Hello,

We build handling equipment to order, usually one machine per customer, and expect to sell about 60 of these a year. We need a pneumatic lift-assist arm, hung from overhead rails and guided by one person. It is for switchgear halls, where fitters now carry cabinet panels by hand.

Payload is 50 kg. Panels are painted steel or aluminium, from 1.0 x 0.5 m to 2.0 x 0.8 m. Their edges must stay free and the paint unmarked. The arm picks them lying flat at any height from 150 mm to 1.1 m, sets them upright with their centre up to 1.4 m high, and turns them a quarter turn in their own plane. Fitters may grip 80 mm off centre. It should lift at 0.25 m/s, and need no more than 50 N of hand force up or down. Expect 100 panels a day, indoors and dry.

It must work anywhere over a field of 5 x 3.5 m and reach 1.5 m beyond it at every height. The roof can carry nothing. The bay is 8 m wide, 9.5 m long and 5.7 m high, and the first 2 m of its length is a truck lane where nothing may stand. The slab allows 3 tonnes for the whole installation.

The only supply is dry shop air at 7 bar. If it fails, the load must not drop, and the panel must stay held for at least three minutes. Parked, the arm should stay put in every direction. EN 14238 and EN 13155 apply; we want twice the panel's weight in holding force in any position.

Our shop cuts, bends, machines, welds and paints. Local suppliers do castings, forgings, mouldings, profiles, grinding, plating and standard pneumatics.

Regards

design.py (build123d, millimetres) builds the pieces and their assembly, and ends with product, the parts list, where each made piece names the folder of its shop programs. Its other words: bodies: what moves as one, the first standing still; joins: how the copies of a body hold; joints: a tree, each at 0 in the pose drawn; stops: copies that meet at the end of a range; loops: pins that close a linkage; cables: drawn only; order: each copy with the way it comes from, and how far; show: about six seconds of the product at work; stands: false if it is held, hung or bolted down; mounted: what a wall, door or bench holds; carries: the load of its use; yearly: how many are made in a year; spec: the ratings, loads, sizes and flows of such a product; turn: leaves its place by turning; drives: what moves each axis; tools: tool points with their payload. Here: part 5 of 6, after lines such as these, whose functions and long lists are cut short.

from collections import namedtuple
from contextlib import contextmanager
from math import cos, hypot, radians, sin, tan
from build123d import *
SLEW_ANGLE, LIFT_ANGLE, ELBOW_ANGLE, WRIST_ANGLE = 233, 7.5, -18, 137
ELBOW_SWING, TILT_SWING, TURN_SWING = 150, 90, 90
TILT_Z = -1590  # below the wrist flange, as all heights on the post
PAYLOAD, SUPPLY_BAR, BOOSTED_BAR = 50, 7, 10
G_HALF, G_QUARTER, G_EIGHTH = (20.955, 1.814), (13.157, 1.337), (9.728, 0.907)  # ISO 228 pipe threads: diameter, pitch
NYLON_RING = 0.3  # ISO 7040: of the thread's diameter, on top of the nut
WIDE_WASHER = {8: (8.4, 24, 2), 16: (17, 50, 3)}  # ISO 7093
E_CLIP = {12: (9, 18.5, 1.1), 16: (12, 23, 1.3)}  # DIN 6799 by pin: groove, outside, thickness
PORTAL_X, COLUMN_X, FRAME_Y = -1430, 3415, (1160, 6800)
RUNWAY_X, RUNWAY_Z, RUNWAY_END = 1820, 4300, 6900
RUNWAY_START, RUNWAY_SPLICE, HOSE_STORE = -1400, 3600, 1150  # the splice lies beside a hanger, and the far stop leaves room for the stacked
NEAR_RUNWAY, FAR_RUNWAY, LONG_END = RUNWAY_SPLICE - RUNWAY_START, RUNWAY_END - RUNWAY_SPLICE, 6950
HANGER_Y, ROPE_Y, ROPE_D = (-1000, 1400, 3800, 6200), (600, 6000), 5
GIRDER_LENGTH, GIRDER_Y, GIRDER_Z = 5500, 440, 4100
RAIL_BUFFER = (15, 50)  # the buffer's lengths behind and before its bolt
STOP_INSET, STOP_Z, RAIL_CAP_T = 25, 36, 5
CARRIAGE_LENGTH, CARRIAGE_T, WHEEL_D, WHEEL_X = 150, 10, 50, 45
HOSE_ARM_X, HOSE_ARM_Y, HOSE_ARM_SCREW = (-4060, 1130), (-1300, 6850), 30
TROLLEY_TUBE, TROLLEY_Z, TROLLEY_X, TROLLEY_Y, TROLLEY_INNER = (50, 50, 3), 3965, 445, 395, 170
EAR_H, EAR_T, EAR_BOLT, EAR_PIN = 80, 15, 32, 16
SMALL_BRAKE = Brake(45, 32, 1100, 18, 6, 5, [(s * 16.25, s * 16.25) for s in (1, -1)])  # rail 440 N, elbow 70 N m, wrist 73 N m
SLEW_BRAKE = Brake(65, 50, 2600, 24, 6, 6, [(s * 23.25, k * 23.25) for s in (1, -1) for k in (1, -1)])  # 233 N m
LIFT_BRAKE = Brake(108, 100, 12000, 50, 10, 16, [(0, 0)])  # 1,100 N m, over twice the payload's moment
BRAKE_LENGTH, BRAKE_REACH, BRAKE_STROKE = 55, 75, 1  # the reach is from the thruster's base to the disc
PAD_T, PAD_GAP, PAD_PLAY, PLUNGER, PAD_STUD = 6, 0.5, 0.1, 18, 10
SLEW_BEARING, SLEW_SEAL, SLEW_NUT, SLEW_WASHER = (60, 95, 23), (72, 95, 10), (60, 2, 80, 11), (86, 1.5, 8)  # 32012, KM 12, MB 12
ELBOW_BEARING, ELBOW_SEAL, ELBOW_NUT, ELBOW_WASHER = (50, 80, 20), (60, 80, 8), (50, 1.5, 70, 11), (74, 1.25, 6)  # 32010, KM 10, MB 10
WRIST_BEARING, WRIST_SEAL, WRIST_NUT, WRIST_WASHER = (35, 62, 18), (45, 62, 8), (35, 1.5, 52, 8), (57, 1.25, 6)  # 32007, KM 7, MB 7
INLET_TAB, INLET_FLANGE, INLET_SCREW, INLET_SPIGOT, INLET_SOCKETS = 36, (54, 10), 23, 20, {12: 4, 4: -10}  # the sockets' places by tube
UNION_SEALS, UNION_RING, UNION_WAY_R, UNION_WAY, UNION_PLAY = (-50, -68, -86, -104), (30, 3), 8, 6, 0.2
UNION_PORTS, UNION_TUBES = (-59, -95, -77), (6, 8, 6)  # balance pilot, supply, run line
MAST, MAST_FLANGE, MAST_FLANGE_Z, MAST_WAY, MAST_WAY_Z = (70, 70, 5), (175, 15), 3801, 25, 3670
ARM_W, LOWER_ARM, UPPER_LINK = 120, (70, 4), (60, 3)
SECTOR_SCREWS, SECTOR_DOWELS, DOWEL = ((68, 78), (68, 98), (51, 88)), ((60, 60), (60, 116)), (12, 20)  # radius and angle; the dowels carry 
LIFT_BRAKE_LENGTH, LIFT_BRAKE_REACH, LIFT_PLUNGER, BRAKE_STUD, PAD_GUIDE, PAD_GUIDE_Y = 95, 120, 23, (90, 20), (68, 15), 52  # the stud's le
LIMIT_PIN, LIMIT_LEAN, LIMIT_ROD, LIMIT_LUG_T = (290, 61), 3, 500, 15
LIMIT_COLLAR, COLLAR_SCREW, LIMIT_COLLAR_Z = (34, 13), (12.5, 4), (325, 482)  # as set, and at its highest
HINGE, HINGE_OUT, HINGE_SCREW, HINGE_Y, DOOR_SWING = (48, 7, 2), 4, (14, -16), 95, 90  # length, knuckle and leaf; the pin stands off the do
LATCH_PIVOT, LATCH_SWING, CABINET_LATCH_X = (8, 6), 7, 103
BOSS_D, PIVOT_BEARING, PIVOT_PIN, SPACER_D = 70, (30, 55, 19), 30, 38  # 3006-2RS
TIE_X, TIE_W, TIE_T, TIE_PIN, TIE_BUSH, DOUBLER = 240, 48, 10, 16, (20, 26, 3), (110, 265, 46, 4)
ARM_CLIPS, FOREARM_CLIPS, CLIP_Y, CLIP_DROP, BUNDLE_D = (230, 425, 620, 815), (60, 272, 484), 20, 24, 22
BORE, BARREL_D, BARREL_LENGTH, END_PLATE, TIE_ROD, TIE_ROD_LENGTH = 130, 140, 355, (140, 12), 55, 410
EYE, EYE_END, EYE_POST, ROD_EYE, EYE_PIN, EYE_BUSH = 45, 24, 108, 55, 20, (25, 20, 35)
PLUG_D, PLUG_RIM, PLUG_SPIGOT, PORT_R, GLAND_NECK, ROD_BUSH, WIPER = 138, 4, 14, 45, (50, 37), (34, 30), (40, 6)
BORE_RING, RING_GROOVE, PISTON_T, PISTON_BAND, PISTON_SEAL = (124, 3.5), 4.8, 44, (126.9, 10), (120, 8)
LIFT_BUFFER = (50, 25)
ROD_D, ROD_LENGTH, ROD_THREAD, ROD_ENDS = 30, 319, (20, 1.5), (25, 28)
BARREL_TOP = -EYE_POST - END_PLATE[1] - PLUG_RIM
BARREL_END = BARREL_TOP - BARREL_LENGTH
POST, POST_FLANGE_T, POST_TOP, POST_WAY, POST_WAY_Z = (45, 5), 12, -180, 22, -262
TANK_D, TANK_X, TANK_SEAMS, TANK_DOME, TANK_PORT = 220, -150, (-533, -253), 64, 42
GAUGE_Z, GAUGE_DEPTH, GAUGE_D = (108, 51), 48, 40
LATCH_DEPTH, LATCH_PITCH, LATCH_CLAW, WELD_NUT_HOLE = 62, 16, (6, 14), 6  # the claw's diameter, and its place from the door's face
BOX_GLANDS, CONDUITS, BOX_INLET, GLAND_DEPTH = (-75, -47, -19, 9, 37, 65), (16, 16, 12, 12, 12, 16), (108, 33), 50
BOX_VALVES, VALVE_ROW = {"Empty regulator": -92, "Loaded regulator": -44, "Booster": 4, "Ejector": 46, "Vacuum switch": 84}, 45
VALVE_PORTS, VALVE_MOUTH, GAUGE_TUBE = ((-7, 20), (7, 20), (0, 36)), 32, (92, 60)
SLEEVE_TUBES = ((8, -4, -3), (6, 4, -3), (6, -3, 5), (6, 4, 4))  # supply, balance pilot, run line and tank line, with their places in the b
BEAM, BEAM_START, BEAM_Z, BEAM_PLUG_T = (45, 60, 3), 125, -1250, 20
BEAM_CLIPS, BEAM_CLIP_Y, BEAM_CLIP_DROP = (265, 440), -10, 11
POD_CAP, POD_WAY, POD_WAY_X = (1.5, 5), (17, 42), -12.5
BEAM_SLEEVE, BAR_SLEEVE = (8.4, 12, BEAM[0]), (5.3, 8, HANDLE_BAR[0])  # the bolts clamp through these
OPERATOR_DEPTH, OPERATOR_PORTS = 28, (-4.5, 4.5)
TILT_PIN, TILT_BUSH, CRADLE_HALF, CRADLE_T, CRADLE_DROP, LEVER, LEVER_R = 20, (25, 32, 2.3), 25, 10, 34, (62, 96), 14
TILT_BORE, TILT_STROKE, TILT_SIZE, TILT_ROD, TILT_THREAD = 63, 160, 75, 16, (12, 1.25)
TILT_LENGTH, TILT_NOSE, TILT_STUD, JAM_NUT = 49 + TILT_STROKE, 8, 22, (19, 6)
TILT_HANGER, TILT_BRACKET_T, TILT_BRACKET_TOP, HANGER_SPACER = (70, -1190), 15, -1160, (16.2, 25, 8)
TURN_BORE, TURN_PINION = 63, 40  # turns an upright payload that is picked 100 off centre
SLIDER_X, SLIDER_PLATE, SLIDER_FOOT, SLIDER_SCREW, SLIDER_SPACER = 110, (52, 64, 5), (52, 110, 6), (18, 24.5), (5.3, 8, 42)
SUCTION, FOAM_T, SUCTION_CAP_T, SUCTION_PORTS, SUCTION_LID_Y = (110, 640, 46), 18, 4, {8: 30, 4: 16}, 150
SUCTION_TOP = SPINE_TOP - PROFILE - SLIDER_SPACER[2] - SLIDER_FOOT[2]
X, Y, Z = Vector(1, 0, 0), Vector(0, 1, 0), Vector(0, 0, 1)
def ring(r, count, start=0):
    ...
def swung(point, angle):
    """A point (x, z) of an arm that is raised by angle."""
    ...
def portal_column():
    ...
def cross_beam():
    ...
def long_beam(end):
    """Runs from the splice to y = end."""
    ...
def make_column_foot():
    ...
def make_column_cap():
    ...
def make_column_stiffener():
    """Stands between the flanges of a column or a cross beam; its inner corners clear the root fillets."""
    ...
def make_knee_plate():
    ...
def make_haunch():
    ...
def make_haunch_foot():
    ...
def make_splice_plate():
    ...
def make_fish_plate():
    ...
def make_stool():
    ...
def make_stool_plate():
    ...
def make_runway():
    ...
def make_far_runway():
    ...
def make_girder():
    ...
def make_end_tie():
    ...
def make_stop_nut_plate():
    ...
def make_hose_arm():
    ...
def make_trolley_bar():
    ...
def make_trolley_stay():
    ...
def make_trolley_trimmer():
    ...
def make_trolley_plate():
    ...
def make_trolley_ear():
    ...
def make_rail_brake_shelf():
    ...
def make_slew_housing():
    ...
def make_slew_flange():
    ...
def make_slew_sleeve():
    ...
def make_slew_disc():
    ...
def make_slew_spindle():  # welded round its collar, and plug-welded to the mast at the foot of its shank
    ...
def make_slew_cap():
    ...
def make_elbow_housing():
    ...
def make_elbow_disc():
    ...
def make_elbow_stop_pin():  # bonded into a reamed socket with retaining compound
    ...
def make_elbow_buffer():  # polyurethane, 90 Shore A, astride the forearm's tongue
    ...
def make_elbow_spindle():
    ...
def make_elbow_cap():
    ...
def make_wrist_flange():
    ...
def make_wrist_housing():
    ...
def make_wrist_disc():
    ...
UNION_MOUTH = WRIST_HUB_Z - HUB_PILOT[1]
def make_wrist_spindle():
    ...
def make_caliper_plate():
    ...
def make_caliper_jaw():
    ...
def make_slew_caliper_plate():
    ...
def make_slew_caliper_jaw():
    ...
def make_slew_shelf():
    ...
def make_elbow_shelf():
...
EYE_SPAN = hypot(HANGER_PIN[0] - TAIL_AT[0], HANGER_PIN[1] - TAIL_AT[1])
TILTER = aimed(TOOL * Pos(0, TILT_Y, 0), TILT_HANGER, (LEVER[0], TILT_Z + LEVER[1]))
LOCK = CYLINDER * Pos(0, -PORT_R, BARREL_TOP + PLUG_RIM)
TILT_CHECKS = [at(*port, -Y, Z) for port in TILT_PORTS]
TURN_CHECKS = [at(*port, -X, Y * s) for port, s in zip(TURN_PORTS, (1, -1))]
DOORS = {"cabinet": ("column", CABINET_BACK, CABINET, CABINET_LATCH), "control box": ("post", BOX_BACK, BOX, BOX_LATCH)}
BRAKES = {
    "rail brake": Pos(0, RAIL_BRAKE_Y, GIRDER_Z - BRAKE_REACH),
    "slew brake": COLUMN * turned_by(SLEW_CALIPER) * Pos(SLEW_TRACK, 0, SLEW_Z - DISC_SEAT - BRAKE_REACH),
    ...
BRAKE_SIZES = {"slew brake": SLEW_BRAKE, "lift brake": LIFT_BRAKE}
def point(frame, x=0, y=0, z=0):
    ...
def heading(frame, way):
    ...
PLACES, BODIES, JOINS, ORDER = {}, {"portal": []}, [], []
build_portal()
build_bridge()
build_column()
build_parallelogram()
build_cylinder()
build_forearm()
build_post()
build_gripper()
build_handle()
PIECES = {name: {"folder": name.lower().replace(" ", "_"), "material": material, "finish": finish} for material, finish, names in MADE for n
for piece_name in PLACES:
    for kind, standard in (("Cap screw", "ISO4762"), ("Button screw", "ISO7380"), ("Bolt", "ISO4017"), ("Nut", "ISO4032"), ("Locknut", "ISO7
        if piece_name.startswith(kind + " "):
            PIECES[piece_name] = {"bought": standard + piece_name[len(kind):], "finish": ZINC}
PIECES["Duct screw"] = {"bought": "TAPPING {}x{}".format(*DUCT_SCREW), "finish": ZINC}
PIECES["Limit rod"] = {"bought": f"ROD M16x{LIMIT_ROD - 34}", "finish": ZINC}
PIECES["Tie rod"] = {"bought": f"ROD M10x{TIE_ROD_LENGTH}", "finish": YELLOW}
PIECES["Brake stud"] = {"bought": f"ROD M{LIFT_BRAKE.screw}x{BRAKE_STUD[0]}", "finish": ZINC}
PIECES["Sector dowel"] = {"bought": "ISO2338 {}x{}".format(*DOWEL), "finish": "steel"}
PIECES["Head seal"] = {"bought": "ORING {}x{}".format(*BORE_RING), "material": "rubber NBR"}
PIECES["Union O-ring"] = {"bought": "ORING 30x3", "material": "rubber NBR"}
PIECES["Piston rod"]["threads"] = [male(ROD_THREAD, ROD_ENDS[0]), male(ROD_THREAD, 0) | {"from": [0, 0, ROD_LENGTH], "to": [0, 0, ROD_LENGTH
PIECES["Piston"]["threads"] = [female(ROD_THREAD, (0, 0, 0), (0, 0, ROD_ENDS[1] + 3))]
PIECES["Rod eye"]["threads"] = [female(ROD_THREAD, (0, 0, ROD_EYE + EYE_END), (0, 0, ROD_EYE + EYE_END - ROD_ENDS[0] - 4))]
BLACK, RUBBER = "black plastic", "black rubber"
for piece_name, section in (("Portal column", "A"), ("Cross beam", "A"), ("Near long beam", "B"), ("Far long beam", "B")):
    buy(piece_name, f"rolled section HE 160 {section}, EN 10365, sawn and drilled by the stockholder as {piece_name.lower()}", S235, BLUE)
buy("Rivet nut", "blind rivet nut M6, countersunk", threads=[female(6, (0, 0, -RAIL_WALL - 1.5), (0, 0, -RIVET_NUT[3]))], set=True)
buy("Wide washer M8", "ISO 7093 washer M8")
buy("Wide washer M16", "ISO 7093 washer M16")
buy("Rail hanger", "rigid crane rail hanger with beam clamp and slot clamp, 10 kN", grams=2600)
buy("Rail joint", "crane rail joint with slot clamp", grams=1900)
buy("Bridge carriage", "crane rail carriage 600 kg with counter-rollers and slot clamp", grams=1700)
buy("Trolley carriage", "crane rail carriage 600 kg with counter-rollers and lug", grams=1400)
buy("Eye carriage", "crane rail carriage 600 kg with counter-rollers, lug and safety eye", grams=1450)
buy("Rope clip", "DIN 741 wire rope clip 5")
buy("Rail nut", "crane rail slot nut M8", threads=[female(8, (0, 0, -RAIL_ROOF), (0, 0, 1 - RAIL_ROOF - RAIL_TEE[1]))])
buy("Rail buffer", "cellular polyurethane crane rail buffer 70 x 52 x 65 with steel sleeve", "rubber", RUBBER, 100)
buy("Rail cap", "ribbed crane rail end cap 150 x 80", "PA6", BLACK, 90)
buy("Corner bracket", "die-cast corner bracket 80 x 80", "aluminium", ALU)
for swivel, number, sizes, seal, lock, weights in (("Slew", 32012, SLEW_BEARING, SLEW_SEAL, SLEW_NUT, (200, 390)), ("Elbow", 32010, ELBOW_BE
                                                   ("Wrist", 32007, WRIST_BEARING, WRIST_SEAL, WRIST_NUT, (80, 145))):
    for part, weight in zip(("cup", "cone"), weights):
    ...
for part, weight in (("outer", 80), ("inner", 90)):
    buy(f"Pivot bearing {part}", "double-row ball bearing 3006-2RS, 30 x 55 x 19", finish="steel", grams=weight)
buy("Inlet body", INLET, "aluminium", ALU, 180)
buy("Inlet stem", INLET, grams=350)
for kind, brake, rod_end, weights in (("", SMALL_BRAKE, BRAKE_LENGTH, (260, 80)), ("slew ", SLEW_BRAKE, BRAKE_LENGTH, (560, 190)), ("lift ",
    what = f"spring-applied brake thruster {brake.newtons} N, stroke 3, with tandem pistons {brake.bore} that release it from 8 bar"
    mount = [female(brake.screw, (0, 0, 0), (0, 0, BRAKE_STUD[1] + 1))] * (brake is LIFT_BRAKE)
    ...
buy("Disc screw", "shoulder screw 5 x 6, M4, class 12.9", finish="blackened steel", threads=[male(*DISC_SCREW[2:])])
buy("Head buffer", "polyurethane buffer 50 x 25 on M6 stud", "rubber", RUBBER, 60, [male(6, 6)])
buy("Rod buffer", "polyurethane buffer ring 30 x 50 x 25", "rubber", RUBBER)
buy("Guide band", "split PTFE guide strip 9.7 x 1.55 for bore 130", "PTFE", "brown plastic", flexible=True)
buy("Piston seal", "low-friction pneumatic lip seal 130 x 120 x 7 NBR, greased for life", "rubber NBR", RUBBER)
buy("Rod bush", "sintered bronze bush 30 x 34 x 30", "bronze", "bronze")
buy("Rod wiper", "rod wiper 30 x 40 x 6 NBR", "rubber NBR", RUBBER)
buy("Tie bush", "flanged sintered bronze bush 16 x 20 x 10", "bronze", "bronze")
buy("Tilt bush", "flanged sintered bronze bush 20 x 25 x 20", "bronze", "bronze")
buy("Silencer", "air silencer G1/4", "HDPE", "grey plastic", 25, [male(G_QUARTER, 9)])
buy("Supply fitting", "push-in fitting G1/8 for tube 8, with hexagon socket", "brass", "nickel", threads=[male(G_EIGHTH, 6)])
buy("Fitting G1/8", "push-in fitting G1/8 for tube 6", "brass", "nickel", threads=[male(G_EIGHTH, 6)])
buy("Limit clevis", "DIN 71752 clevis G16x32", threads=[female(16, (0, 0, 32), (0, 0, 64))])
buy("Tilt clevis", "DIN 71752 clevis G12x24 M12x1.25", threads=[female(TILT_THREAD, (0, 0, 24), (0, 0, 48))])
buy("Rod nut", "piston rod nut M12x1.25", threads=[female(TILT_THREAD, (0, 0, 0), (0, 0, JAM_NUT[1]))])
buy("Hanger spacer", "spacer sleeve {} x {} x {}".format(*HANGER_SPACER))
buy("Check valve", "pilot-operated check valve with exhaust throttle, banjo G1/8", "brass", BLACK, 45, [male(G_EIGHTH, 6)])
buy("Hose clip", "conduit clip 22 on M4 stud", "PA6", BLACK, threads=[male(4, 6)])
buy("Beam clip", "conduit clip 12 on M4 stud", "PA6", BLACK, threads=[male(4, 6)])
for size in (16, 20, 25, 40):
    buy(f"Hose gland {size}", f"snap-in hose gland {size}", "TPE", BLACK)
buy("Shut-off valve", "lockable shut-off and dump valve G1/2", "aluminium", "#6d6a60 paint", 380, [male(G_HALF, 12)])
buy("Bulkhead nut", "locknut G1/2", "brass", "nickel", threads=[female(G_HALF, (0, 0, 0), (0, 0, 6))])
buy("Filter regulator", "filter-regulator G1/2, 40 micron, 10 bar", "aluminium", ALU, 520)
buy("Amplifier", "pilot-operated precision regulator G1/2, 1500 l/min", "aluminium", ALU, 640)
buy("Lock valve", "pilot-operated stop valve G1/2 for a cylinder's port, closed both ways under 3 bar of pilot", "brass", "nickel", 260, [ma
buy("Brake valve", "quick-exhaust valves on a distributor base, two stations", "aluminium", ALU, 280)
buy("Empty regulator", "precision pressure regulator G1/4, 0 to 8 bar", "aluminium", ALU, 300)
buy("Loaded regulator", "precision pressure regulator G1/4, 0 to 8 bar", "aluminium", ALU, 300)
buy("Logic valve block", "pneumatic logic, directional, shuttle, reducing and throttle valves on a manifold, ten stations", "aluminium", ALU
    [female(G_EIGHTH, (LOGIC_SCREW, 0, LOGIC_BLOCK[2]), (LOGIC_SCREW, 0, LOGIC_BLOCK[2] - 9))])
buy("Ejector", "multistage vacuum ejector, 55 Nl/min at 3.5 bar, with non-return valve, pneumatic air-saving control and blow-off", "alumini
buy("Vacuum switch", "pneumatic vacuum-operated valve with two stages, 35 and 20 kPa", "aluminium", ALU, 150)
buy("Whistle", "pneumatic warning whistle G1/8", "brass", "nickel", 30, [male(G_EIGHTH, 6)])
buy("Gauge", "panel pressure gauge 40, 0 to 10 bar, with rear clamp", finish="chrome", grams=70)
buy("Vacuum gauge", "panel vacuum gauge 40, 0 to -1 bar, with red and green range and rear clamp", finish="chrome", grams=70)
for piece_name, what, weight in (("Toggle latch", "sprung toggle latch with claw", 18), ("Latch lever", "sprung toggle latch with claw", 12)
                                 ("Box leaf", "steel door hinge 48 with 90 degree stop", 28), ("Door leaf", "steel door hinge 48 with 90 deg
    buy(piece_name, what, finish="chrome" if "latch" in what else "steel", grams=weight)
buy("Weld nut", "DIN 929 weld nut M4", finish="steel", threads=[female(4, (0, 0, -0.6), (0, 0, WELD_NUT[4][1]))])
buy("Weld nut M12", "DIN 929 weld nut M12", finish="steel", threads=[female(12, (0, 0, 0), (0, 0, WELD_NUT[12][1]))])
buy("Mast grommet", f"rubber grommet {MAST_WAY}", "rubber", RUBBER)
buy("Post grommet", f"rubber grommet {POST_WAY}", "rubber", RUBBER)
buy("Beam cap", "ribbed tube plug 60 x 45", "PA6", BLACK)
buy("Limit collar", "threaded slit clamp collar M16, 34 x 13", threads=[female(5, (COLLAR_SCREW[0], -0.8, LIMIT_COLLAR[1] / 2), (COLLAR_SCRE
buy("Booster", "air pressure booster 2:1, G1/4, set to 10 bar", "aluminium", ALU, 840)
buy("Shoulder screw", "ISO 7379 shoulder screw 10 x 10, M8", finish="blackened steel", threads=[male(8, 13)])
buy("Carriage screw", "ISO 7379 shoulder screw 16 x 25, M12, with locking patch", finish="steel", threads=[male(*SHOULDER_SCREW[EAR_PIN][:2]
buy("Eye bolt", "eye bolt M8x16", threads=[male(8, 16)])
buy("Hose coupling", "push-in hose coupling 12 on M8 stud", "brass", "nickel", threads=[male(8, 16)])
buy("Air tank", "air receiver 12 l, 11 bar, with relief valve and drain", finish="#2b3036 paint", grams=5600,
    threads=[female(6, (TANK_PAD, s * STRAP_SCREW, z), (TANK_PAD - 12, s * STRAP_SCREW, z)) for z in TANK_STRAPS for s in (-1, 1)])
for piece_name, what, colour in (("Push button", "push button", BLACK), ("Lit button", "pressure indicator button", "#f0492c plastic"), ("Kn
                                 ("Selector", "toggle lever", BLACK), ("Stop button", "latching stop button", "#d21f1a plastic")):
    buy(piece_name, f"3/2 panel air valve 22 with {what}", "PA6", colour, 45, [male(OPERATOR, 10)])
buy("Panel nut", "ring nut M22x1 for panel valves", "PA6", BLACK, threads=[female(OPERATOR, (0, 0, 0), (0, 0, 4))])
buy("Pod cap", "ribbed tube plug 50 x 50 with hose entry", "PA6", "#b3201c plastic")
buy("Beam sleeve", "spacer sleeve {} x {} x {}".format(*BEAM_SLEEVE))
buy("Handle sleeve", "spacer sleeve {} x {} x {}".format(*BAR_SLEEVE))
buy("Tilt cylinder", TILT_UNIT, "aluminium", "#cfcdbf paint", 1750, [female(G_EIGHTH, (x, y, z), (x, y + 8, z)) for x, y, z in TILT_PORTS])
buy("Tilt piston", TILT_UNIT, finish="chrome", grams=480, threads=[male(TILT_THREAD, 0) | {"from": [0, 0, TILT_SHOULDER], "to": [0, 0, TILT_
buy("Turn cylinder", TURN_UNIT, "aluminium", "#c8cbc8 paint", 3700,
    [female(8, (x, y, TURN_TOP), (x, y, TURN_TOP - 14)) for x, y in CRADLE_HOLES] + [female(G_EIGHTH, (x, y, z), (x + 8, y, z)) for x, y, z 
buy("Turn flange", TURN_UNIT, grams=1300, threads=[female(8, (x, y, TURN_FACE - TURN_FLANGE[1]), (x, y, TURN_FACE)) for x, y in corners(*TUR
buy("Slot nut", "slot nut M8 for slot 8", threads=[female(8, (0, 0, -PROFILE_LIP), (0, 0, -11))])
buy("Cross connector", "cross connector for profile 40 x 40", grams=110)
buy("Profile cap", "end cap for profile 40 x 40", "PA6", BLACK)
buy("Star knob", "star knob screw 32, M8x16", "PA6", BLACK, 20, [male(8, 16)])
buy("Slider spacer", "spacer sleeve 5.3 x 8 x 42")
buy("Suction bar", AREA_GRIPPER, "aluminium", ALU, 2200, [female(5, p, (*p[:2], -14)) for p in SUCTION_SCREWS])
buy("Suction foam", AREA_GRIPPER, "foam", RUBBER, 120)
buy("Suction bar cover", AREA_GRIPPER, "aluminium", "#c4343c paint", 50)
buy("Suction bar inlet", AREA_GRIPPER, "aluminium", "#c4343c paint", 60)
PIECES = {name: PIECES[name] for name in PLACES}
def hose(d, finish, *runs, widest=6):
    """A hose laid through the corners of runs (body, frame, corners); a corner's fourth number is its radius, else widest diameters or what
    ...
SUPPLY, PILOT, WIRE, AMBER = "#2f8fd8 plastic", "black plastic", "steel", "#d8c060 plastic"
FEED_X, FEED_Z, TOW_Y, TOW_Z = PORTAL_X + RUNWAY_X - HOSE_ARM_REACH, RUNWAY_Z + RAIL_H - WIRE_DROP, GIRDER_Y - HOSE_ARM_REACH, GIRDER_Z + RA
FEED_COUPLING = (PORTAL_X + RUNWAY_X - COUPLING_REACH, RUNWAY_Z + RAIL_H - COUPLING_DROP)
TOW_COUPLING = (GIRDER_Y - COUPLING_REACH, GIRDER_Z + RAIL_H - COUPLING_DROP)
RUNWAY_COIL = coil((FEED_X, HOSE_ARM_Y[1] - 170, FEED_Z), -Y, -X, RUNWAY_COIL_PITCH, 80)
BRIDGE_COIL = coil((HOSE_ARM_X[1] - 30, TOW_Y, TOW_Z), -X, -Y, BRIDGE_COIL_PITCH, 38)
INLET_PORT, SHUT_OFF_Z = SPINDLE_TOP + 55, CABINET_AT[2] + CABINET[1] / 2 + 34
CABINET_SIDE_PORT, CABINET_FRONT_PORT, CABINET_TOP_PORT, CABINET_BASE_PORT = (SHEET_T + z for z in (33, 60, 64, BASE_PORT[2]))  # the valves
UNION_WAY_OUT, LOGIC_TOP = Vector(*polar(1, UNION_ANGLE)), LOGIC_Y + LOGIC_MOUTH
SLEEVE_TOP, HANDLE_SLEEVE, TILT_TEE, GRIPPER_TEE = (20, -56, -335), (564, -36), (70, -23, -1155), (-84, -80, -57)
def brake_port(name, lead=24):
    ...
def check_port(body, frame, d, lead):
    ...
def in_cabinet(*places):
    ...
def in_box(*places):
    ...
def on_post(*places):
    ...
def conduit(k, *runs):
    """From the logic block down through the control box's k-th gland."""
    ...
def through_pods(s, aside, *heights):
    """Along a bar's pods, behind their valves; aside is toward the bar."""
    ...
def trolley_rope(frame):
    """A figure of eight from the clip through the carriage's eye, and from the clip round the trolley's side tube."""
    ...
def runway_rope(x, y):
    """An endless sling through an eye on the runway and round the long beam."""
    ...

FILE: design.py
# One supply: shop air at 7 bar; there is no electric part. While the payload rises the cylinder takes 300 Nl/min and the ejector 55, and 6.2 bar reach the cabinet.
# Supply: hose 12 x 9 from the runway's coupling, by two recoil hoses and the rotary inlet, to the shut-off valve and the filter-regulator; tube 8 on to the logic block.
# Conduit 22, rotary union and sleeve 20: supply 8, balance pilot 6 and run line 6 between cabinet and control box; the sleeve also holds the tank's tube 6.
# Tank: the booster fills it to 10 bar behind a check valve. It feeds both regulators, the run line, tilt and turn through a valve that shuts and vents them without supply.
# Vacuum: one ejector, which runs only while the vacuum is under 45 kPa. A shuttle valve gives it the tank when the supply fails: 78 Nl, five minutes at 7 Nl/min of leak.
# Sensing: a tube 4 from each suction bar; the weaker vacuum works the vacuum switch and its gauge. Under 35 kPa, or without supply, the whistle sounds while a load is held.
# Balance: the amplifier's pilot is the empty pressure (4.0 bar); the loaded one (5.9 bar) latches in only over 35 kPa. Under 20 kPa it drops out, and the run line is vented.
# Release takes two buttons: it first bleeds the pilot to the empty pressure, so that the panel settles on its support, and only then breaks the vacuum.
# Run line: its 10 bar hold the five brakes off and the lock valve, in the lift cylinder's port, open. The stop button, the parking selector, lost supply or a burst tube vent it.
# It refills through a throttle, so that the lock valve (3 bar) has brought the cylinder to the chosen pressure before the brakes (8 bar) let go.
# Tilt and turn: the stop button vents their valves' feed too. A check valve in each port, piloted from the opposite line, then holds them where they stand.
# Conduits 16: the gripper's (tube 8 and four tubes 4), the tilt's (two tubes 6), the far pods' (eight tubes 4). Conduits 12: the near pods' (up to four tubes 4).
CABLES = [
    hose(3, WIRE, ("portal", WORLD, [(FEED_X, y, FEED_Z) for y in HOSE_ARM_Y])),
    hose(3, WIRE, ("bridge", WORLD, [(x, TOW_Y, TOW_Z) for x in HOSE_ARM_X])),
    hose(12, SUPPLY, ("portal", WORLD, [(FEED_COUPLING[0], HOSE_ARM_Y[1] - dy, FEED_COUPLING[1] - dz) for dy, dz in ((20, 0), (60, 0), (150, 80))] + RUNWAY_COIL[:-4]),
         ("bridge", WORLD, RUNWAY_COIL[-4:] + [(110, 590, 4220), (200, 510, 4180), (1205, 510, 4180), (1205, 510, 4290), (1205, 370, 4290), (1205, *TOW_COUPLING),
                                                (HOSE_ARM_X[1] + 20, *TOW_COUPLING)]), widest=4),
    hose(12, SUPPLY, ("bridge", WORLD, [(HOSE_ARM_X[1] - 20, *TOW_COUPLING), (HOSE_ARM_X[1] - 70, *TOW_COUPLING), (HOSE_ARM_X[1] - 70, TOW_COUPLING[0] + 20, TOW_Z - 86)] + BRIDGE_COIL[4:-4]),
         ("trolley", WORLD, BRIDGE_COIL[-4:] + [(150, 120, 4130), (120, 0, INLET_PORT), (25, 0, INLET_PORT)]), widest=4),
    *[trolley_rope(turned_by(angle)) for angle in (0, 180)],
    *[runway_rope(PORTAL_X + s * RUNWAY_X, y) for s in (-1, 1) for y in ROPE_Y],
    hose(12, PILOT, ("column", COLUMN, [(INLET_SOCKETS[12], 0, SPINDLE_TOP - 4), (INLET_SOCKETS[12], 0, MAST_FLANGE_Z), (2, 0, MAST_WAY_Z), (2, -88, MAST_WAY_Z), (135, -100, 3700),
                                        (135, -184, SHUT_OFF_Z), (64, -184, SHUT_OFF_Z)]), widest=3.5),
    hose(10, SUPPLY, in_cabinet((60, 188, 50), (60, 150, 50), (116, 110, 40), (116, 52, CABINET_SIDE_PORT), (80, 52, CABINET_SIDE_PORT))),
    hose(10, SUPPLY, in_cabinet((14, 52, CABINET_SIDE_PORT), (-14, 52, CABINET_SIDE_PORT))),
    hose(10, PILOT, in_cabinet((-80, 52, CABINET_SIDE_PORT), (-114, 52, CABINET_SIDE_PORT), (-114, 110, 40), (-90, 160, 50), (-90, 265, 50)), ("column", COLUMN, [(-225, -110, 3820)]),
         ("cylinder", LOCK, [(LOCK_PORT[0] - 48, *LOCK_PORT[1:]), LOCK_PORT]), widest=4),
    hose(4, PILOT, in_cabinet((70, -106, CABINET_TOP_PORT), (70, -106, 100), (-55, 116, 100), (-55, 165, 54), (-55, 252, 54)), ("column", COLUMN, [(-150, -95, 3807)]),
         ("cylinder", LOCK, [(0, -40, LOCK_PILOT[2] + 18), (0, 0, LOCK_PILOT[2] + 15), LOCK_PILOT]), widest=3.5),
    hose(4, PILOT, in_cabinet((40, -74, CABINET_TOP_PORT), (40, -74, 85), (-58, 100, 85), (-58, 160, 49), (-58, 242, 49)), ("column", COLUMN, [(-110, -90, 3797), (-110, 70, 3797), (-70, 160, 3770)]),
         brake_port("slew brake")),
    hose(4, PILOT, in_cabinet((70, -74, CABINET_TOP_PORT), (70, -74, 92), (-52, 108, 92), (-52, 160, 49), (-52, 240, 49)),
         ("column", COLUMN, [(-70, -90, 3795), (-30, -70, MAST_WAY_Z), (-7, -55, MAST_WAY_Z), (-7, 0, MAST_WAY_Z), (INLET_SOCKETS[4], 0, MAST_FLANGE_Z), (INLET_SOCKETS[4], 0, SPINDLE_TOP - 4)]), widest=4),
    hose(4, PILOT, ("trolley", WORLD, [(0, -29, SPINDLE_TOP + 42), (0, -70, SPINDLE_TOP + 42), (0, -150, 4035)]), brake_port("rail brake")),
    hose(4, PILOT, in_cabinet((40, -106, CABINET_TOP_PORT), (40, -106, 85), (-40, -150, 85), (-40, -165, 50), (-40, -255, 50)), ("column", COLUMN, [(-55, -140, 3300)]),
         ("column", BRAKES["lift brake"], [(LIFT_BRAKE_PORT, 0, -65), (LIFT_BRAKE_PORT, 0, -BRAKE_FITTING)])),
    hose(6, PILOT, in_cabinet((21, -66, CABINET_BASE_PORT), (-4, -66, CABINET_BASE_PORT), (-4, -112, 26), (57, -140, 44), (57, -175, 44))),
    hose(6, PILOT, in_cabinet((-47, 98, CABINET_SIDE_PORT), (-47, 122, CABINET_SIDE_PORT), (0, 122, 72), (0, -120, 72), (54, -145, 53), (54, -175, 53))),
    hose(8, SUPPLY, in_cabinet((47, 60, CABINET_FRONT_PORT), (47, 60, 90), (105, -40, 90), (105, -105, 56), (64, -145, 51), (64, -175, 51))),
    hose(BUNDLE_D, RUBBER, in_cabinet((BUNDLE_GLAND, -175, GLAND_DEPTH)), ("column", COLUMN, [(25, -184, 3009)]),
         ("lower arm", ARM, [(101, -46, -127), (130, CLIP_Y, -LOWER_ARM[0] / 2 - CLIP_DROP), (905, CLIP_Y, -LOWER_ARM[0] / 2 - CLIP_DROP, 68)]),
         ("head", ELBOW, [(-166, 22, -345, 68), (-50, 10, -310, 68)]),
         ("forearm", FORE, [(-5, 0, -59, 68), (545, 0, -59, 90), (615, -58, -35), (680, -52, 15), (848, -52, 15), (848, -58, -230), (825, -88, -290)]), widest=8),
    hose(4, PILOT, ("forearm", FORE, [(40, -8, -59), (10, -30, -50), (-30, -70, -20)]), brake_port("elbow brake", 35)),
    *[hose(d, PILOT, ("forearm", WRIST, [(-40 + dx, -88, 39), *[tuple(UNION_WAY_OUT * r + Z * height) for r, height in ((out, 5), (out, z), (48, z))]]), widest=3.5)
      for z, d, (dx, out) in zip(UNION_PORTS, UNION_TUBES, ((-6, 82), (6, 100), (-1, 90)))],
    *[hose(d, PILOT, on_post((x, y, UNION_MOUTH - 10), (x, y, UNION_MOUTH - 32), *turns, (SLEEVE_TOP[0] + dx, SLEEVE_TOP[1] + dy, SLEEVE_TOP[2])), widest=3.1)
      for (x, y), d, (dx, dy), turns in zip(ring(UNION_WAY_R, 3), UNION_TUBES, ((4, 1), (-3, -4), (-3, 4)),
                                            ([(6, -1, -262), (5, -52, -257), (19, -55, -314)], [(-5, 12, -268), (-4, -60, -259), (12, -60, -316)], [(2, 3, -263), (4, -47, -269), (14, -51, -319)]))],
    hose(6, PILOT, on_post((TANK_X, 0, -175), (TANK_X, 0, -128, 19), (-100, -35, -165), (-30, -70, -235), (16, -65, -292), (22, -62, SLEEVE_TOP[2]))),
    hose(4, PILOT, on_post((24, -50, SLEEVE_TOP[2]), (28, -44, -300), (52, -20, -280), (70, 58, -275)), brake_port("wrist brake", 26)),
    hose(20, RUBBER, on_post(SLEEVE_TOP, (24, -56, -395), (98, -58, -590)), in_box((BOX_INLET[0], 196, BOX_INLET[1]), (BOX_INLET[0], 136, BOX_INLET[1])), widest=15),
    *[hose(d, SUPPLY if d > 6 else PILOT, in_box(*[(BOX_INLET[0] + x, y, BOX_INLET[1] + z) for y in (136, LOGIC_TOP)])) for d, x, z in SLEEVE_TUBES],
    *[hose(d, PILOT, in_box((x, VALVE_ROW - VALVE_MOUTH, z), (x, LOGIC_TOP, z))) for d, x, z in LOGIC_TUBES],
    hose(4, PILOT, in_box((114, GAUGE_Z[0], GAUGE_DEPTH), (GAUGE_TUBE[0], GAUGE_Z[0], GAUGE_DEPTH), *[(GAUGE_TUBE[0], y, GAUGE_TUBE[1]) for y in (80, LOGIC_TOP)])),
    hose(4, PILOT, in_box((114, GAUGE_Z[1], GAUGE_DEPTH), (98, GAUGE_Z[1], GAUGE_DEPTH))),
    *[hose(4, PILOT, ("post", place, [(0, y, -OPERATOR_DEPTH), (0, y, -OPERATOR_DEPTH - 14), (POD_WAY_X, 3.5 * y, -OPERATOR_DEPTH - 12)]))
      for name in ("Push button", "Lit button", "Knob valve", "Selector", "Stop button") for place in PLACES[name] for y in OPERATOR_PORTS],
    conduit(5, on_post((66, -73, -1120), (100, 11, -1189), (525, 11, -1189), (*HANDLE_SLEEVE, -1172))),
    conduit(4, on_post((39, -76, -1135), (104, -8, -1192), (524, -9, -1192), (*HANDLE_SLEEVE, -1200))),
    hose(20, RUBBER, on_post((*HANDLE_SLEEVE, -1060), (*HANDLE_SLEEVE, -1300), (556, -44, -1440)), widest=15),
    hose(16, RUBBER, on_post((*HANDLE_SLEEVE, -1060), (527, -32, -981)), through_pods(1, POD_WAY_X, 285, -215), widest=3.1),
    hose(12, RUBBER, on_post((556, -44, -1440), (554, -32, -1502)), through_pods(-1, POD_WAY_X, -240, 195), widest=3.1),
    conduit(3, on_post((14, -78, -1145), (75, -47, -1191), (117, -13, -1205), (525, -14, -1209), (505, -90, -1180), (480, -105, -1090), (484, -93, -1015)), through_pods(-1, 8, 245, 196)),
    conduit(2, on_post((-7, -78, -1159), (44, -37, -1221), (57, -33, -1286), *[(x, BEAM_CLIP_Y, BEAM_Z - BEAM[1] / 2 - BEAM_CLIP_DROP) for x in (170, 505)], (500, -80, -1306), (482, -100, -1390), (482, -96, -1500)),
            through_pods(-1, 8, -240, -196)),
    conduit(1, on_post((-24, -57, -1129), TILT_TEE)),
    *[hose(d, AMBER, on_post(TILT_TEE), check_port("tilt cylinder", TILTER * TILT_CHECKS[0], d, 24)) for d in CHECK_PORTS],
    *[hose(d, AMBER, on_post(TILT_TEE), ("tilt cylinder", TILTER, turns), check_port("tilt cylinder", TILTER * TILT_CHECKS[1], d, 30))
      for d, turns in zip(CHECK_PORTS, ([(12, -45, -6), (10, -45, -119)], [(10, -51, -6), (12, -50, -120)]))],
    conduit(0, on_post((-62, -66, -1150), (-10, -44, -1192), (33, -26, -1224), (45, -27, -1286), (71, -36, -1317), (104, -47, -1356), (131, -48, -1446, 90), (188, -39, -1526, 70), (150, -30, -1605, 70)),
            ("cradle", TILT, [(104, -3, -20), (81, 64, -16), (-52, 62, -14), (-65, -54, -20), GRIPPER_TEE])),
    *[hose(d, PILOT, ("cradle", TILT, [GRIPPER_TEE]), check_port("cradle", TILT * place, d, 30)) for place in TURN_CHECKS for d in CHECK_PORTS],

    *[hose(d, PILOT, ("cradle", TILT, [GRIPPER_TEE, drop]),
           ("gripper", TILT * Pos(0, 0, SUCTION_TOP), [*turns, *[(s * SLIDER_X + SUCTION_PORTS[d], y, -SUCTION[2] / 2) for y in (-395, -SUCTION[1] / 2 - 8)]]))
      for s, d, drop, turns in ((-1, 4, (-85, -105, -129), [(-55, -150, 76), (-54, -395, 76), (-91, -426, 49)]), (-1, 8, (-77, -97, -131), [(-46, -150, 76), (-46, -395, 76), (-79, -425, 50)]),
                                (1, 4, (-68, -105, -128), [(-39, -150, 76), (-38, -400, 76), (-25, -400, -21)]), (1, 8, (-56, -105, -127), [(-31, -150, 76), (-32, -394, 75), (-10, -430, -10)]))],
]


# ================================================================ joints
def joint(name, kind, on, moves, frame, axis, travel=None, place=(0, 0, 0), **words):
    return {"name": name, "type": kind, "on": on, "moves": moves, "at": point(frame, *place), "axis": heading(frame, axis), **({"range": list(travel)} if travel else {}), **words}


def loop(first, second, frame, place=(0, 0, 0)):
    return {"between": [first, second], "at": point(frame, *place), "axis": heading(frame, Y)}


EYE_SPANS = (ROD_EYE + ROD_LENGTH + PISTON_T + LIFT_BUFFER[1] + PLUG_SPIGOT - BARREL_TOP, ROD_EYE + ROD_LENGTH - LIFT_BUFFER[1] - PLUG_SPIGOT - BARREL_END)
LIFT_STROKE = [round(span - EYE_SPAN, 2) for span in EYE_SPANS]
END_ROOM = STOP_INSET + RAIL_BUFFER[1] + CARRIAGE_LENGTH / 2
BRIDGE_TRAVEL = (RUNWAY_START + END_ROOM + GIRDER_Y, RUNWAY_END - HOSE_STORE + STOP_INSET - END_ROOM - GIRDER_Y)
TROLLEY_TRAVEL = (PORTAL_X - GIRDER_LENGTH / 2 + END_ROOM + TROLLEY_X, PORTAL_X + GIRDER_LENGTH / 2 - END_ROOM - TROLLEY_X)
ELBOW_TRAVEL = (-ELBOW_SWING - ELBOW_ANGLE, ELBOW_SWING - ELBOW_ANGLE)
COLLAR_TRAVEL = LIMIT_COLLAR_Z[1] - LIMIT_COLLAR_Z[0]
THRUSTERS = {name: (BODIES[name][0].replace("piston", "cylinder"), BODIES[name][0]) for name in BRAKES}
BRAKE_FORCE = {name: BRAKE_SIZES.get(name, SMALL_BRAKE).newtons for name in BRAKES}
BRAKE_FACE = {"rail brake": "Girder-1", "slew brake": "Slew disc-1", "lift brake": "Brake sector-1", "elbow brake": "Elbow disc-1", "wrist brake": "Wrist disc-1"}


def thrust(bore, bar=SUPPLY_BAR):
    """Newtons of a piston."""
    return round(bar * 0.1 * 0.785 * bore ** 2)


TILT_THRUST, TURN_TORQUE = thrust(TILT_BORE, BOOSTED_BAR), thrust(TURN_BORE, BOOSTED_BAR) * TURN_PINION / 2000
UPRIGHT_PIN = Vector(*swung(LEVER, -TILT_SWING))
UPRIGHT_ARM = UPRIGHT_PIN.cross((Vector(TILT_HANGER[0], TILT_HANGER[1] - TILT_Z) - UPRIGHT_PIN).normalized()).length


def door_joints(k, name):
    body, frame, size, latch = DOORS[name]
    return [joint(f"{name} latch", "hinge", body, f"{name} latch", frame * latch, -Y, (0, LATCH_SWING), (LATCH_PIVOT[0], 0, LATCH_PIVOT[1]), holds_by=[f"Latch lever-{k}", f"Toggle latch-{k}"]),
            joint(f"{name} door", "hinge", body, f"{name} door", frame * hinges(size)[0], -Y, (0, DOOR_SWING), (0, 0, HINGE_PIN), after={f"{name} latch": LATCH_SWING},
                  holds_by=[f"Latch lever-{k}", f"{name.capitalize()} door-1"])]


def copies(name, shape):
    return [place * shape for place in PLACES[name]]


if __name__ == "__main__":
    assembly = Compound(children=[
        *copies("Column foot", make_column_foot()),  # Column foot
        *copies("Portal column", portal_column()),  # Portal column
        *copies("Cross beam", cross_beam()),  # Cross beam
        *copies("Column cap", make_column_cap()),  # Column cap
        *copies("Column stiffener", make_column_stiffener()),  # Column stiffener
        *copies("Knee plate", make_knee_plate()),  # Knee plate
        *copies("Haunch", make_haunch()),  # Haunch
        *copies("Haunch foot", make_haunch_foot()),  # Haunch foot
        *copies("Near long beam", long_beam(RUNWAY_START)),  # Near long beam
        *copies("Far long beam", long_beam(LONG_END)),  # Far long beam
        *copies("Splice plate", make_splice_plate()),  # Splice plate
        *copies("Fish plate", make_fish_plate()),  # Fish plate
        *copies("Bolt M12x45", hex_bolt(12, 45)),  # Bolt M12x45
        *copies("Bolt M16x45", hex_bolt(16, 45)),  # Bolt M16x45
        *copies("Nut M16", nut(16)),  # Nut M16
        *copies("Stool", make_stool()),  # Stool
        *copies("Stool plate", make_stool_plate()),  # Stool plate
        *copies("Runway", make_runway()),  # Runway
        *copies("Far runway", make_far_runway()),  # Far runway
        *copies("Rail joint", rail_joint()),  # Rail joint
        *copies("Rail hanger", rail_hanger()),  # Rail hanger
        *copies("Rail nut", rail_nut()),  # Rail nut
        *copies("Hose arm", make_hose_arm()),  # Hose arm
        *copies("Cap screw M8x20", cap_screw(8, 20)),  # Cap screw M8x20
        *copies("Eye bolt", eye_bolt()),  # Eye bolt
        *copies("Locknut M8", nut(8, 8 * NYLON_RING)),  # Locknut M8
        *copies("Hose coupling", hose_coupling()),  # Hose coupling
        *copies("Girder", make_girder()),  # Girder
        *copies("End tie", make_end_tie()),  # End tie
        *copies("Stop nut plate", make_stop_nut_plate()),  # Stop nut plate
        *copies("Corner bracket", corner_bracket()),  # Corner bracket
        *copies("Rivet nut", rivet_nut()),  # Rivet nut
        *copies("Cap screw M6x25", cap_screw(6, 25)),  # Cap screw M6x25
        *copies("Bridge carriage", bridge_carriage()),  # Bridge carriage
        *copies("Rail buffer", rail_buffer()),  # Rail buffer
        *copies("Bolt M12x100", hex_bolt(12, 100)),  # Bolt M12x100
        *copies("Locknut M12", nut(12, 12 * NYLON_RING)),  # Locknut M12
        *copies("Rail cap", rail_cap()),  # Rail cap
        *copies("Trolley bar", make_trolley_bar()),  # Trolley bar
        *copies("Trolley stay", make_trolley_stay()),  # Trolley stay
        *copies("Trolley trimmer", make_trolley_trimmer()),  # Trolley trimmer
        *copies("Trolley plate", make_trolley_plate()),  # Trolley plate
        *copies("Trolley ear", make_trolley_ear()),  # Trolley ear
        *copies("Rail brake shelf", make_rail_brake_shelf()),  # Rail brake shelf
        *copies("Trolley carriage", trolley_carriage()),  # Trolley carriage
        *copies("Eye carriage", trolley_carriage(eye=True)),  # Eye carriage
        *copies("Weld nut M12", weld_nut(12)),  # Weld nut M12
        *copies("Carriage screw", shoulder_screw(EAR_PIN, EAR_T + CARRIAGE_T)),  # Carriage screw
        *copies("Rope clip", rope_clip()),  # Rope clip
        *copies("Slew housing", make_slew_housing()),  # Slew housing
        *copies("Slew flange", make_slew_flange()),  # Slew flange
        *copies("Slew bearing cup", bearing_cup(*SLEW_BEARING)),  # Slew bearing cup
        *copies("Slew bearing cone", bearing_cone(*SLEW_BEARING)),  # Slew bearing cone
        *copies("Slew seal", lip_seal(*SLEW_SEAL)),  # Slew seal
        *copies("Slew sleeve", make_slew_sleeve()),  # Slew sleeve
        *copies("Bolt M16x80", hex_bolt(16, 80)),  # Bolt M16x80
        *copies("Locknut M16", nut(16, 16 * NYLON_RING)),  # Locknut M16
        *copies("Slew disc", make_slew_disc()),  # Slew disc
        *copies("Disc screw", disc_screw()),  # Disc screw
        *copies("Brake cylinder", brake_cylinder(SMALL_BRAKE)),  # Brake cylinder
        *copies("Brake piston", brake_piston(SMALL_BRAKE, BRAKE_LENGTH)),  # Brake piston
        *copies("Brake pad", adjusting_pad(SMALL_BRAKE)),  # Brake pad
        *copies("Pad plunger", on_stud(SMALL_BRAKE.pad - PAD_PLAY, PLUNGER, SMALL_BRAKE.stud, PAD_STUD)),  # Pad plunger
        *copies("Slew brake cylinder", brake_cylinder(SLEW_BRAKE)),  # Slew brake cylinder
        *copies("Slew brake piston", brake_piston(SLEW_BRAKE, BRAKE_LENGTH)),  # Slew brake piston
        *copies("Slew pad plunger", on_stud(SLEW_BRAKE.pad - PAD_PLAY, PLUNGER, SLEW_BRAKE.stud, PAD_STUD)),  # Slew pad plunger
        *copies("Slew caliper plate", make_slew_caliper_plate()),  # Slew caliper plate
        *copies("Slew caliper jaw", make_slew_caliper_jaw()),  # Slew caliper jaw
        *copies("Slew brake pad", adjusting_pad(SLEW_BRAKE)),  # Slew brake pad
        *copies("Cap screw M6x75", cap_screw(6, 75)),  # Cap screw M6x75
        *copies("Pad guide", make_pad_guide()),  # Pad guide
        *copies("Lift brake cylinder", lift_brake_cylinder()),  # Lift brake cylinder
        *copies("Lift brake piston", brake_piston(LIFT_BRAKE, LIFT_PAD_FOOT)),  # Lift brake piston
        *copies("Lift pad plunger", on_stud(LIFT_BRAKE.pad - PAD_PLAY, LIFT_PLUNGER, LIFT_BRAKE.stud, PAD_STUD)),  # Lift pad plunger
        *copies("Lift brake pad", on_stud(LIFT_BRAKE.pad - PAD_PLAY, PAD_T, LIFT_BRAKE.stud, PAD_STUD)),  # Lift brake pad
        *copies("Brake stud", studding(LIFT_BRAKE.screw, BRAKE_STUD[0])),  # Brake stud
        *copies("Cap screw M5x65", cap_screw(5, 65)),  # Cap screw M5x65
        *copies("Mast flange", make_mast_flange()),  # Mast flange
        *copies("Slew spindle", make_slew_spindle()),  # Slew spindle
        *copies("Mast", make_mast()),  # Mast
        *copies("Yoke beam", make_yoke_beam()),  # Yoke beam
        *copies("Yoke cheek", make_yoke_cheek()),  # Yoke cheek
        *copies("Brake cheek", make_brake_cheek()),  # Brake cheek
        *copies("Cylinder hanger", make_cylinder_hanger()),  # Cylinder hanger
        *copies("Limit floor", make_limit_floor()),  # Limit floor
        *copies("Limit rib", make_limit_rib()),  # Limit rib
        *copies("Slew shelf", make_slew_shelf()),  # Slew shelf
        *copies("Cabinet strut", make_cabinet_strut()),  # Cabinet strut
        *copies("Cabinet plate", make_cabinet_plate()),  # Cabinet plate
        *copies("Mast grommet", edge_grommet(MAST_WAY, 7)),  # Mast grommet
        *copies("Brake guard", make_brake_guard()),  # Brake guard
        *copies("Button screw M6x10", button_screw(6, 10)),  # Button screw M6x10
        *copies("Cap screw M6x14", cap_screw(6, 14)),  # Cap screw M6x14
        *copies("Cabinet", make_cabinet()),  # Cabinet
        *copies("Weld nut", weld_nut(4, WELD_NUT_HOLE)),  # Weld nut
        *copies("Button screw M6x8", button_screw(6, 8)),  # Button screw M6x8
        *copies("Shut-off valve", shut_off_valve()),  # Shut-off valve
        *copies("Bulkhead nut", thin_nut(G_HALF[0], 27, 6)),  # Bulkhead nut
        *copies("Hose gland 16", grommet(12)),  # Hose gland 16
        *copies("Hose gland 40", grommet(BUNDLE_D)),  # Hose gland 40
        *copies("Filter regulator", regulator(54, bowl=70)),  # Filter regulator
        *copies("Amplifier", regulator(54, knob=False)),  # Amplifier
        *copies("Lock valve", lock_valve()),  # Lock valve
        *copies("Brake valve", valve_block(2)),  # Brake valve
        *copies("Cap screw M5x14", cap_screw(5, 14)),  # Cap screw M5x14
        *copies("Cabinet door", make_cabinet_door()),  # Cabinet door
        *copies("Toggle latch", toggle_latch()),  # Toggle latch
        *copies("Latch lever", latch_lever()),  # Latch lever
        *copies("Box leaf", box_leaf()),  # Box leaf
        *copies("Door leaf", door_leaf()),  # Door leaf
        *copies("Button screw M4x8", button_screw(4, 8)),  # Button screw M4x8
        *copies("Limit block", make_limit_block()),  # Limit block
        *copies("Shoulder screw", shoulder_screw(10, 10)),  # Shoulder screw
        *copies("Limit rod", studding(16, LIMIT_ROD - 34)),  # Limit rod
        *copies("Limit collar", limit_collar()),  # Limit collar
        *copies("Cap screw M5x12", cap_screw(5, 12)),  # Cap screw M5x12
        *copies("Wide washer M16", sleeve(*WIDE_WASHER[16])),  # Wide washer M16
        *copies("Limit clevis", clevis(16)),  # Limit clevis
        *copies("Slew locknut", locknut(SLEW_NUT, SLEW_WASHER)),  # Slew locknut
        *copies("Slew tab washer", tab_washer(SLEW_NUT, SLEW_WASHER)),  # Slew tab washer
        *copies("Slew cap", make_slew_cap()),  # Slew cap
        *copies("Inlet body", inlet_body()),  # Inlet body
        *copies("Inlet stem", inlet_stem()),  # Inlet stem
        *copies("Button screw M4x16", button_screw(4, 16)),  # Button screw M4x16
        *copies("Cap screw M6x10", cap_screw(6, 10)),  # Cap screw M6x10
        *copies("Caliper plate", make_caliper_plate()),  # Caliper plate
        *copies("Caliper jaw", make_caliper_jaw()),  # Caliper jaw
        *copies("Cap screw M5x75", cap_screw(5, 75)),  # Cap screw M5x75
        *copies("Upper link", make_upper_link()),  # Upper link
        *copies("Pivot boss", make_pivot_boss()),  # Pivot boss
        *copies("Arm doubler", make_arm_doubler()),  # Arm doubler
        *copies("Sector arm", make_sector_arm()),  # Sector arm
        *copies("Limit saddle", make_limit_saddle()),  # Limit saddle
        *copies("Limit lug", make_limit_lug()),  # Limit lug
        *copies("Pivot bearing outer", outer_ring(*PIVOT_BEARING)),  # Pivot bearing outer
        *copies("Pivot bearing inner", inner_ring(*PIVOT_BEARING)),  # Pivot bearing inner
        *copies("Brake sector", make_brake_sector()),  # Brake sector
        *copies("Sector dowel", dowel(*DOWEL)),  # Sector dowel
        *copies("Lower arm", make_lower_arm()),  # Lower arm
        *copies("Tail plate", make_tail_plate()),  # Tail plate
        *copies("Tail floor", make_tail_floor()),  # Tail floor
        *copies("Hose clip", hose_clip(BUNDLE_D, CLIP_DROP)),  # Hose clip
        *copies("Yoke spacer", make_yoke_spacer()),  # Yoke spacer
        *copies("Yoke pin", make_yoke_pin()),  # Yoke pin
        *copies("Keeper bar", make_keeper_bar()),  # Keeper bar
        *copies("Button screw M10x25", button_screw(10, 25)),  # Button screw M10x25
        *copies("Head floor", make_head_floor()),  # Head floor
        *copies("Head front", make_head_front()),  # Head front
        *copies("Head deck", make_head_deck()),  # Head deck
        *copies("Head side", make_head_side()),  # Head side
        *copies("Head rib", make_head_rib()),  # Head rib
        *copies("Head spacer", make_head_spacer()),  # Head spacer
        *copies("Head pin", make_head_pin()),  # Head pin
        *copies("Tie pin", make_tie_pin()),  # Tie pin
        *copies("Tie link", make_tie_link()),  # Tie link
        *copies("Tie bush", flanged_bush(TIE_PIN + 0.02, TIE_BUSH[0] + 0.05, TIE_T, *TIE_BUSH[1:])),  # Tie bush
        *copies("Wide washer M8", sleeve(*WIDE_WASHER[8])),  # Wide washer M8
        *copies("Button screw M8x16", button_screw(8, 16)),  # Button screw M8x16
        *copies("Limit pin", make_limit_pin()),  # Limit pin
        *copies("E-clip 12", e_clip(*E_CLIP[16])),  # E-clip 12
        *copies("Cylinder top plate", make_cylinder_top_plate()),  # Cylinder top plate
        *copies("Cylinder eye", make_cylinder_eye()),  # Cylinder eye
        *copies("Eye bush", make_eye_bush()),  # Eye bush
        *copies("Cylinder head", make_cylinder_head()),  # Cylinder head
        *copies("Head seal", o_ring(*BORE_RING)),  # Head seal
        *copies("Head buffer", on_stud(*LIFT_BUFFER)),  # Head buffer
        *copies("Barrel", make_barrel()),  # Barrel
        *copies("Piston rod", make_piston_rod()),  # Piston rod
        *copies("Rod buffer", sleeve(0.97 * ROD_D, *LIFT_BUFFER)),  # Rod buffer
        *copies("Piston", make_piston()),  # Piston
        *copies("Piston seal", piston_seal()),  # Piston seal
        *copies("Guide band", sleeve(PISTON_BAND[0], BORE - 0.06, PISTON_BAND[1] - 0.3)),  # Guide band
        *copies("Cylinder gland", make_cylinder_gland()),  # Cylinder gland
        *copies("Rod bush", sleeve(ROD_D + 0.06, *ROD_BUSH)),  # Rod bush
        *copies("Rod wiper", lip_seal(ROD_D, *WIPER)),  # Rod wiper
        *copies("Cylinder foot plate", make_cylinder_foot_plate()),  # Cylinder foot plate
        *copies("Silencer", silencer()),  # Silencer
        *copies("Tie rod", studding(10, TIE_ROD_LENGTH)),  # Tie rod
        *copies("Locknut M10", nut(10, 10 * NYLON_RING)),  # Locknut M10
        *copies("Rod eye", make_rod_eye()),  # Rod eye
        *copies("Eye pin", make_eye_pin()),  # Eye pin
        *copies("Tail cap", make_tail_cap()),  # Tail cap
        *copies("Button screw M5x12", button_screw(5, 12)),  # Button screw M5x12
        *copies("Elbow housing", make_elbow_housing()),  # Elbow housing
        *copies("Elbow bearing cup", bearing_cup(*ELBOW_BEARING)),  # Elbow bearing cup
        *copies("Elbow bearing cone", bearing_cone(*ELBOW_BEARING)),  # Elbow bearing cone
        *copies("Elbow seal", lip_seal(*ELBOW_SEAL)),  # Elbow seal
        *copies("Elbow stop pin", make_elbow_stop_pin()),  # Elbow stop pin
        *copies("Elbow disc", make_elbow_disc()),  # Elbow disc
        *copies("Button screw M8x50", button_screw(8, 50)),  # Button screw M8x50
        *copies("Forearm", make_forearm()),  # Forearm
        *copies("Elbow spindle", make_elbow_spindle()),  # Elbow spindle
        *copies("Forearm back", make_forearm_back()),  # Forearm back
        *copies("Elbow shelf", make_elbow_shelf()),  # Elbow shelf
        *copies("Forearm nose", make_forearm_nose()),  # Forearm nose
        *copies("Gooseneck", make_gooseneck()),  # Gooseneck
        *copies("Wrist flange", make_wrist_flange()),  # Wrist flange
        *copies("Elbow locknut", locknut(ELBOW_NUT, ELBOW_WASHER)),  # Elbow locknut
        *copies("Elbow tab washer", tab_washer(ELBOW_NUT, ELBOW_WASHER)),  # Elbow tab washer
        *copies("Elbow buffer", make_elbow_buffer()),  # Elbow buffer
        *copies("Elbow cap", make_elbow_cap()),  # Elbow cap
        *copies("Wrist housing", make_wrist_housing()),  # Wrist housing
        *copies("Wrist bearing cup", bearing_cup(*WRIST_BEARING)),  # Wrist bearing cup
        *copies("Wrist bearing cone", bearing_cone(*WRIST_BEARING)),  # Wrist bearing cone
        *copies("Wrist seal", lip_seal(*WRIST_SEAL)),  # Wrist seal
        *copies("Wrist disc", make_wrist_disc()),  # Wrist disc
        *copies("Wrist spindle", make_wrist_spindle()),  # Wrist spindle
        *copies("Union O-ring", o_ring(*UNION_RING)),  # Union O-ring
        *copies("Fitting G1/8", fitting(G_EIGHTH[0], 13, 18, 6)),  # Fitting G1/8
        *copies("Supply fitting", fitting(G_EIGHTH[0], 14, 20, 8)),  # Supply fitting
        *copies("Wrist locknut", locknut(WRIST_NUT, WRIST_WASHER)),  # Wrist locknut
        *copies("Wrist tab washer", tab_washer(WRIST_NUT, WRIST_WASHER)),  # Wrist tab washer
        *copies("Bolt M8x70", hex_bolt(8, 70)),  # Bolt M8x70
        *copies("Post", make_post()),  # Post
        *copies("Post sleeve", make_post_sleeve()),  # Post sleeve
        *copies("Wrist shelf", make_wrist_shelf()),  # Wrist shelf
        *copies("Post flange", make_post_flange()),  # Post flange
        *copies("Stop block", make_stop_block()),  # Stop block
        *copies("Post foot", make_post_foot()),  # Post foot
        *copies("Post strap", make_post_strap()),  # Post strap
        *copies("Handle bracket", make_handle_bracket()),  # Handle bracket
        *copies("Tilt bracket", make_tilt_bracket()),  # Tilt bracket
        *copies("Tilt bush", flanged_bush(TILT_PIN + 0.02, TILT_BUSH[0] + 0.05, 20, *TILT_BUSH[1:])),  # Tilt bush
        *copies("Post grommet", edge_grommet(POST_WAY, 12)),  # Post grommet
        *copies("Bolt M8x30", hex_bolt(8, 30)),  # Bolt M8x30
        *copies("Nut M8", nut(8)),  # Nut M8
        *copies("Cap screw M8x25", cap_screw(8, 25)),  # Cap screw M8x25
        *copies("Air tank", air_tank()),  # Air tank
        *copies("Control box", make_control_box()),  # Control box
        *copies("Valve plate", make_valve_plate()),  # Valve plate
        *copies("Empty regulator", box_valve("Empty regulator", 44, 44, 46, (38, 16), (28, 26))),  # Empty regulator
        *copies("Loaded regulator", box_valve("Loaded regulator", 44, 44, 46, (38, 16), (28, 26))),  # Loaded regulator
        *copies("Logic valve block", logic_block()),  # Logic valve block
        *copies("Booster", box_valve("Booster", 54, 44, 36, (42, 60))),  # Booster
        *copies("Ejector", box_valve("Ejector", 56, 30, 48, (24, 44))),  # Ejector
        *copies("Vacuum switch", box_valve("Vacuum switch", 50, 28, 46)),  # Vacuum switch
        *copies("Whistle", on_stud(14, 36, G_EIGHTH[0])),  # Whistle
        *copies("Vacuum gauge", gauge()),  # Vacuum gauge
        *copies("Hose gland 20", grommet(16)),  # Hose gland 20
        *copies("Gauge", gauge()),  # Gauge
        *copies("Hose gland 25", grommet(20)),  # Hose gland 25
        *copies("Control box door", make_control_box_door()),  # Control box door
        *copies("Cradle plate", make_cradle_plate()),  # Cradle plate
        *copies("Cradle cheek", make_cradle_cheek()),  # Cradle cheek
        *copies("Cradle lever", make_cradle_lever()),  # Cradle lever
        *copies("Turn cylinder", turn_cylinder()),  # Turn cylinder
        *copies("Turn flange", turn_flange()),  # Turn flange
        *copies("Tilt pin", make_tilt_pin()),  # Tilt pin
        *copies("Tilt cylinder", tilt_cylinder()),  # Tilt cylinder
        *copies("Tilt piston", tilt_piston()),  # Tilt piston
        *copies("Tilt clevis", clevis(12)),  # Tilt clevis
        *copies("Rod nut", thin_nut(TILT_THREAD[0], *JAM_NUT)),  # Rod nut
        *copies("Check valve", check_valve()),  # Check valve
        *copies("Hanger spacer", sleeve(*HANGER_SPACER)),  # Hanger spacer
        *copies("Hanger pin", make_hanger_pin()),  # Hanger pin
        *copies("E-clip 9", e_clip(*E_CLIP[12])),  # E-clip 9
        *copies("Lever pin", make_lever_pin()),  # Lever pin
        *copies("Spine", make_spine()),  # Spine
        *copies("Slot nut", slot_nut()),  # Slot nut
        *copies("Spine plate", make_spine_plate()),  # Spine plate
        *copies("Cross bar", make_cross_bar()),  # Cross bar
        *copies("Cross connector", cross_connector()),  # Cross connector
        *copies("Slider plate", make_slider_plate()),  # Slider plate
        *copies("Star knob", star_knob()),  # Star knob
        *copies("Button screw M8x12", button_screw(8, 12)),  # Button screw M8x12
        *copies("Profile cap", profile_cap()),  # Profile cap
        *copies("Slider spacer", sleeve(*SLIDER_SPACER)),  # Slider spacer
        *copies("Slider foot", make_slider_foot()),  # Slider foot
        *copies("Suction bar", suction_bar()),  # Suction bar
        *copies("Suction foam", suction_foam()),  # Suction foam
        *copies("Suction bar inlet", suction_cover(inlet=True)),  # Suction bar inlet
        *copies("Suction bar cover", suction_cover()),  # Suction bar cover
        *copies("Handle beam", make_handle_beam()),  # Handle beam
        *copies("Beam cap", beam_cap()),  # Beam cap
        *copies("Beam plug", make_beam_plug()),  # Beam plug
        *copies("Button screw M6x12", button_screw(6, 12)),  # Button screw M6x12
        *copies("Beam sleeve", sleeve(*BEAM_SLEEVE)),  # Beam sleeve
        *copies("Beam strap", make_beam_strap()),  # Beam strap
        *copies("Beam clip", hose_clip(12, BEAM_CLIP_DROP)),  # Beam clip
        *copies("Hose duct", make_hose_duct()),  # Hose duct
        *copies("Duct screw", tapping_screw()),  # Duct screw
        *copies("Handle bow", make_handle_bow()),  # Handle bow
        *copies("Handle bar", make_handle_bar()),  # Handle bar
        *copies("Handle sleeve", sleeve(*BAR_SLEEVE)),  # Handle sleeve
        *copies("Far pod bar", make_far_pod_bar()),  # Far pod bar
        *copies("Near pod bar", make_near_pod_bar()),  # Near pod bar
        *copies("Long pod", make_long_pod()),  # Long pod
        *copies("Panel nut", panel_nut()),  # Panel nut
        *copies("Push button", operator((11, 8), (11, 10), (0, 10))),  # Push button
        *copies("Locknut M6", nut(6, 6 * NYLON_RING)),  # Locknut M6
        *copies("Button screw M6x16", button_screw(6, 16)),  # Button screw M6x16
        *copies("Pod cap", pod_cap()),  # Pod cap
        *copies("Pod", make_pod()),  # Pod
        *copies("Selector", operator((9, 8), (8, 20), (3.5, 22), (3, 38), (0, 38))),  # Selector
        *copies("Stop button", operator((9, 8), (9, 15), (14, 16), (14, 22), (8, 25), (0, 26))),  # Stop button
        *copies("Lit button", operator((11, 8), (10, 13), (5, 16), (0, 17))),  # Lit button
        *copies("Knob valve", operator((8, 8), (8, 12), (12, 13), (12, 18), (6, 21), (0, 21))),  # Knob valve
        *copies("Handle plate", make_handle_plate()),  # Handle plate
        *copies("Cap screw M5x40", cap_screw(5, 40)),  # Cap screw M5x40
    ])

product = {
    "name": "Rail-hung pneumatic lift-assist arm, 50 kg",
    "yearly": 60,

    "pieces": PIECES,
    "bodies": BODIES,
    "joins": JOINS,
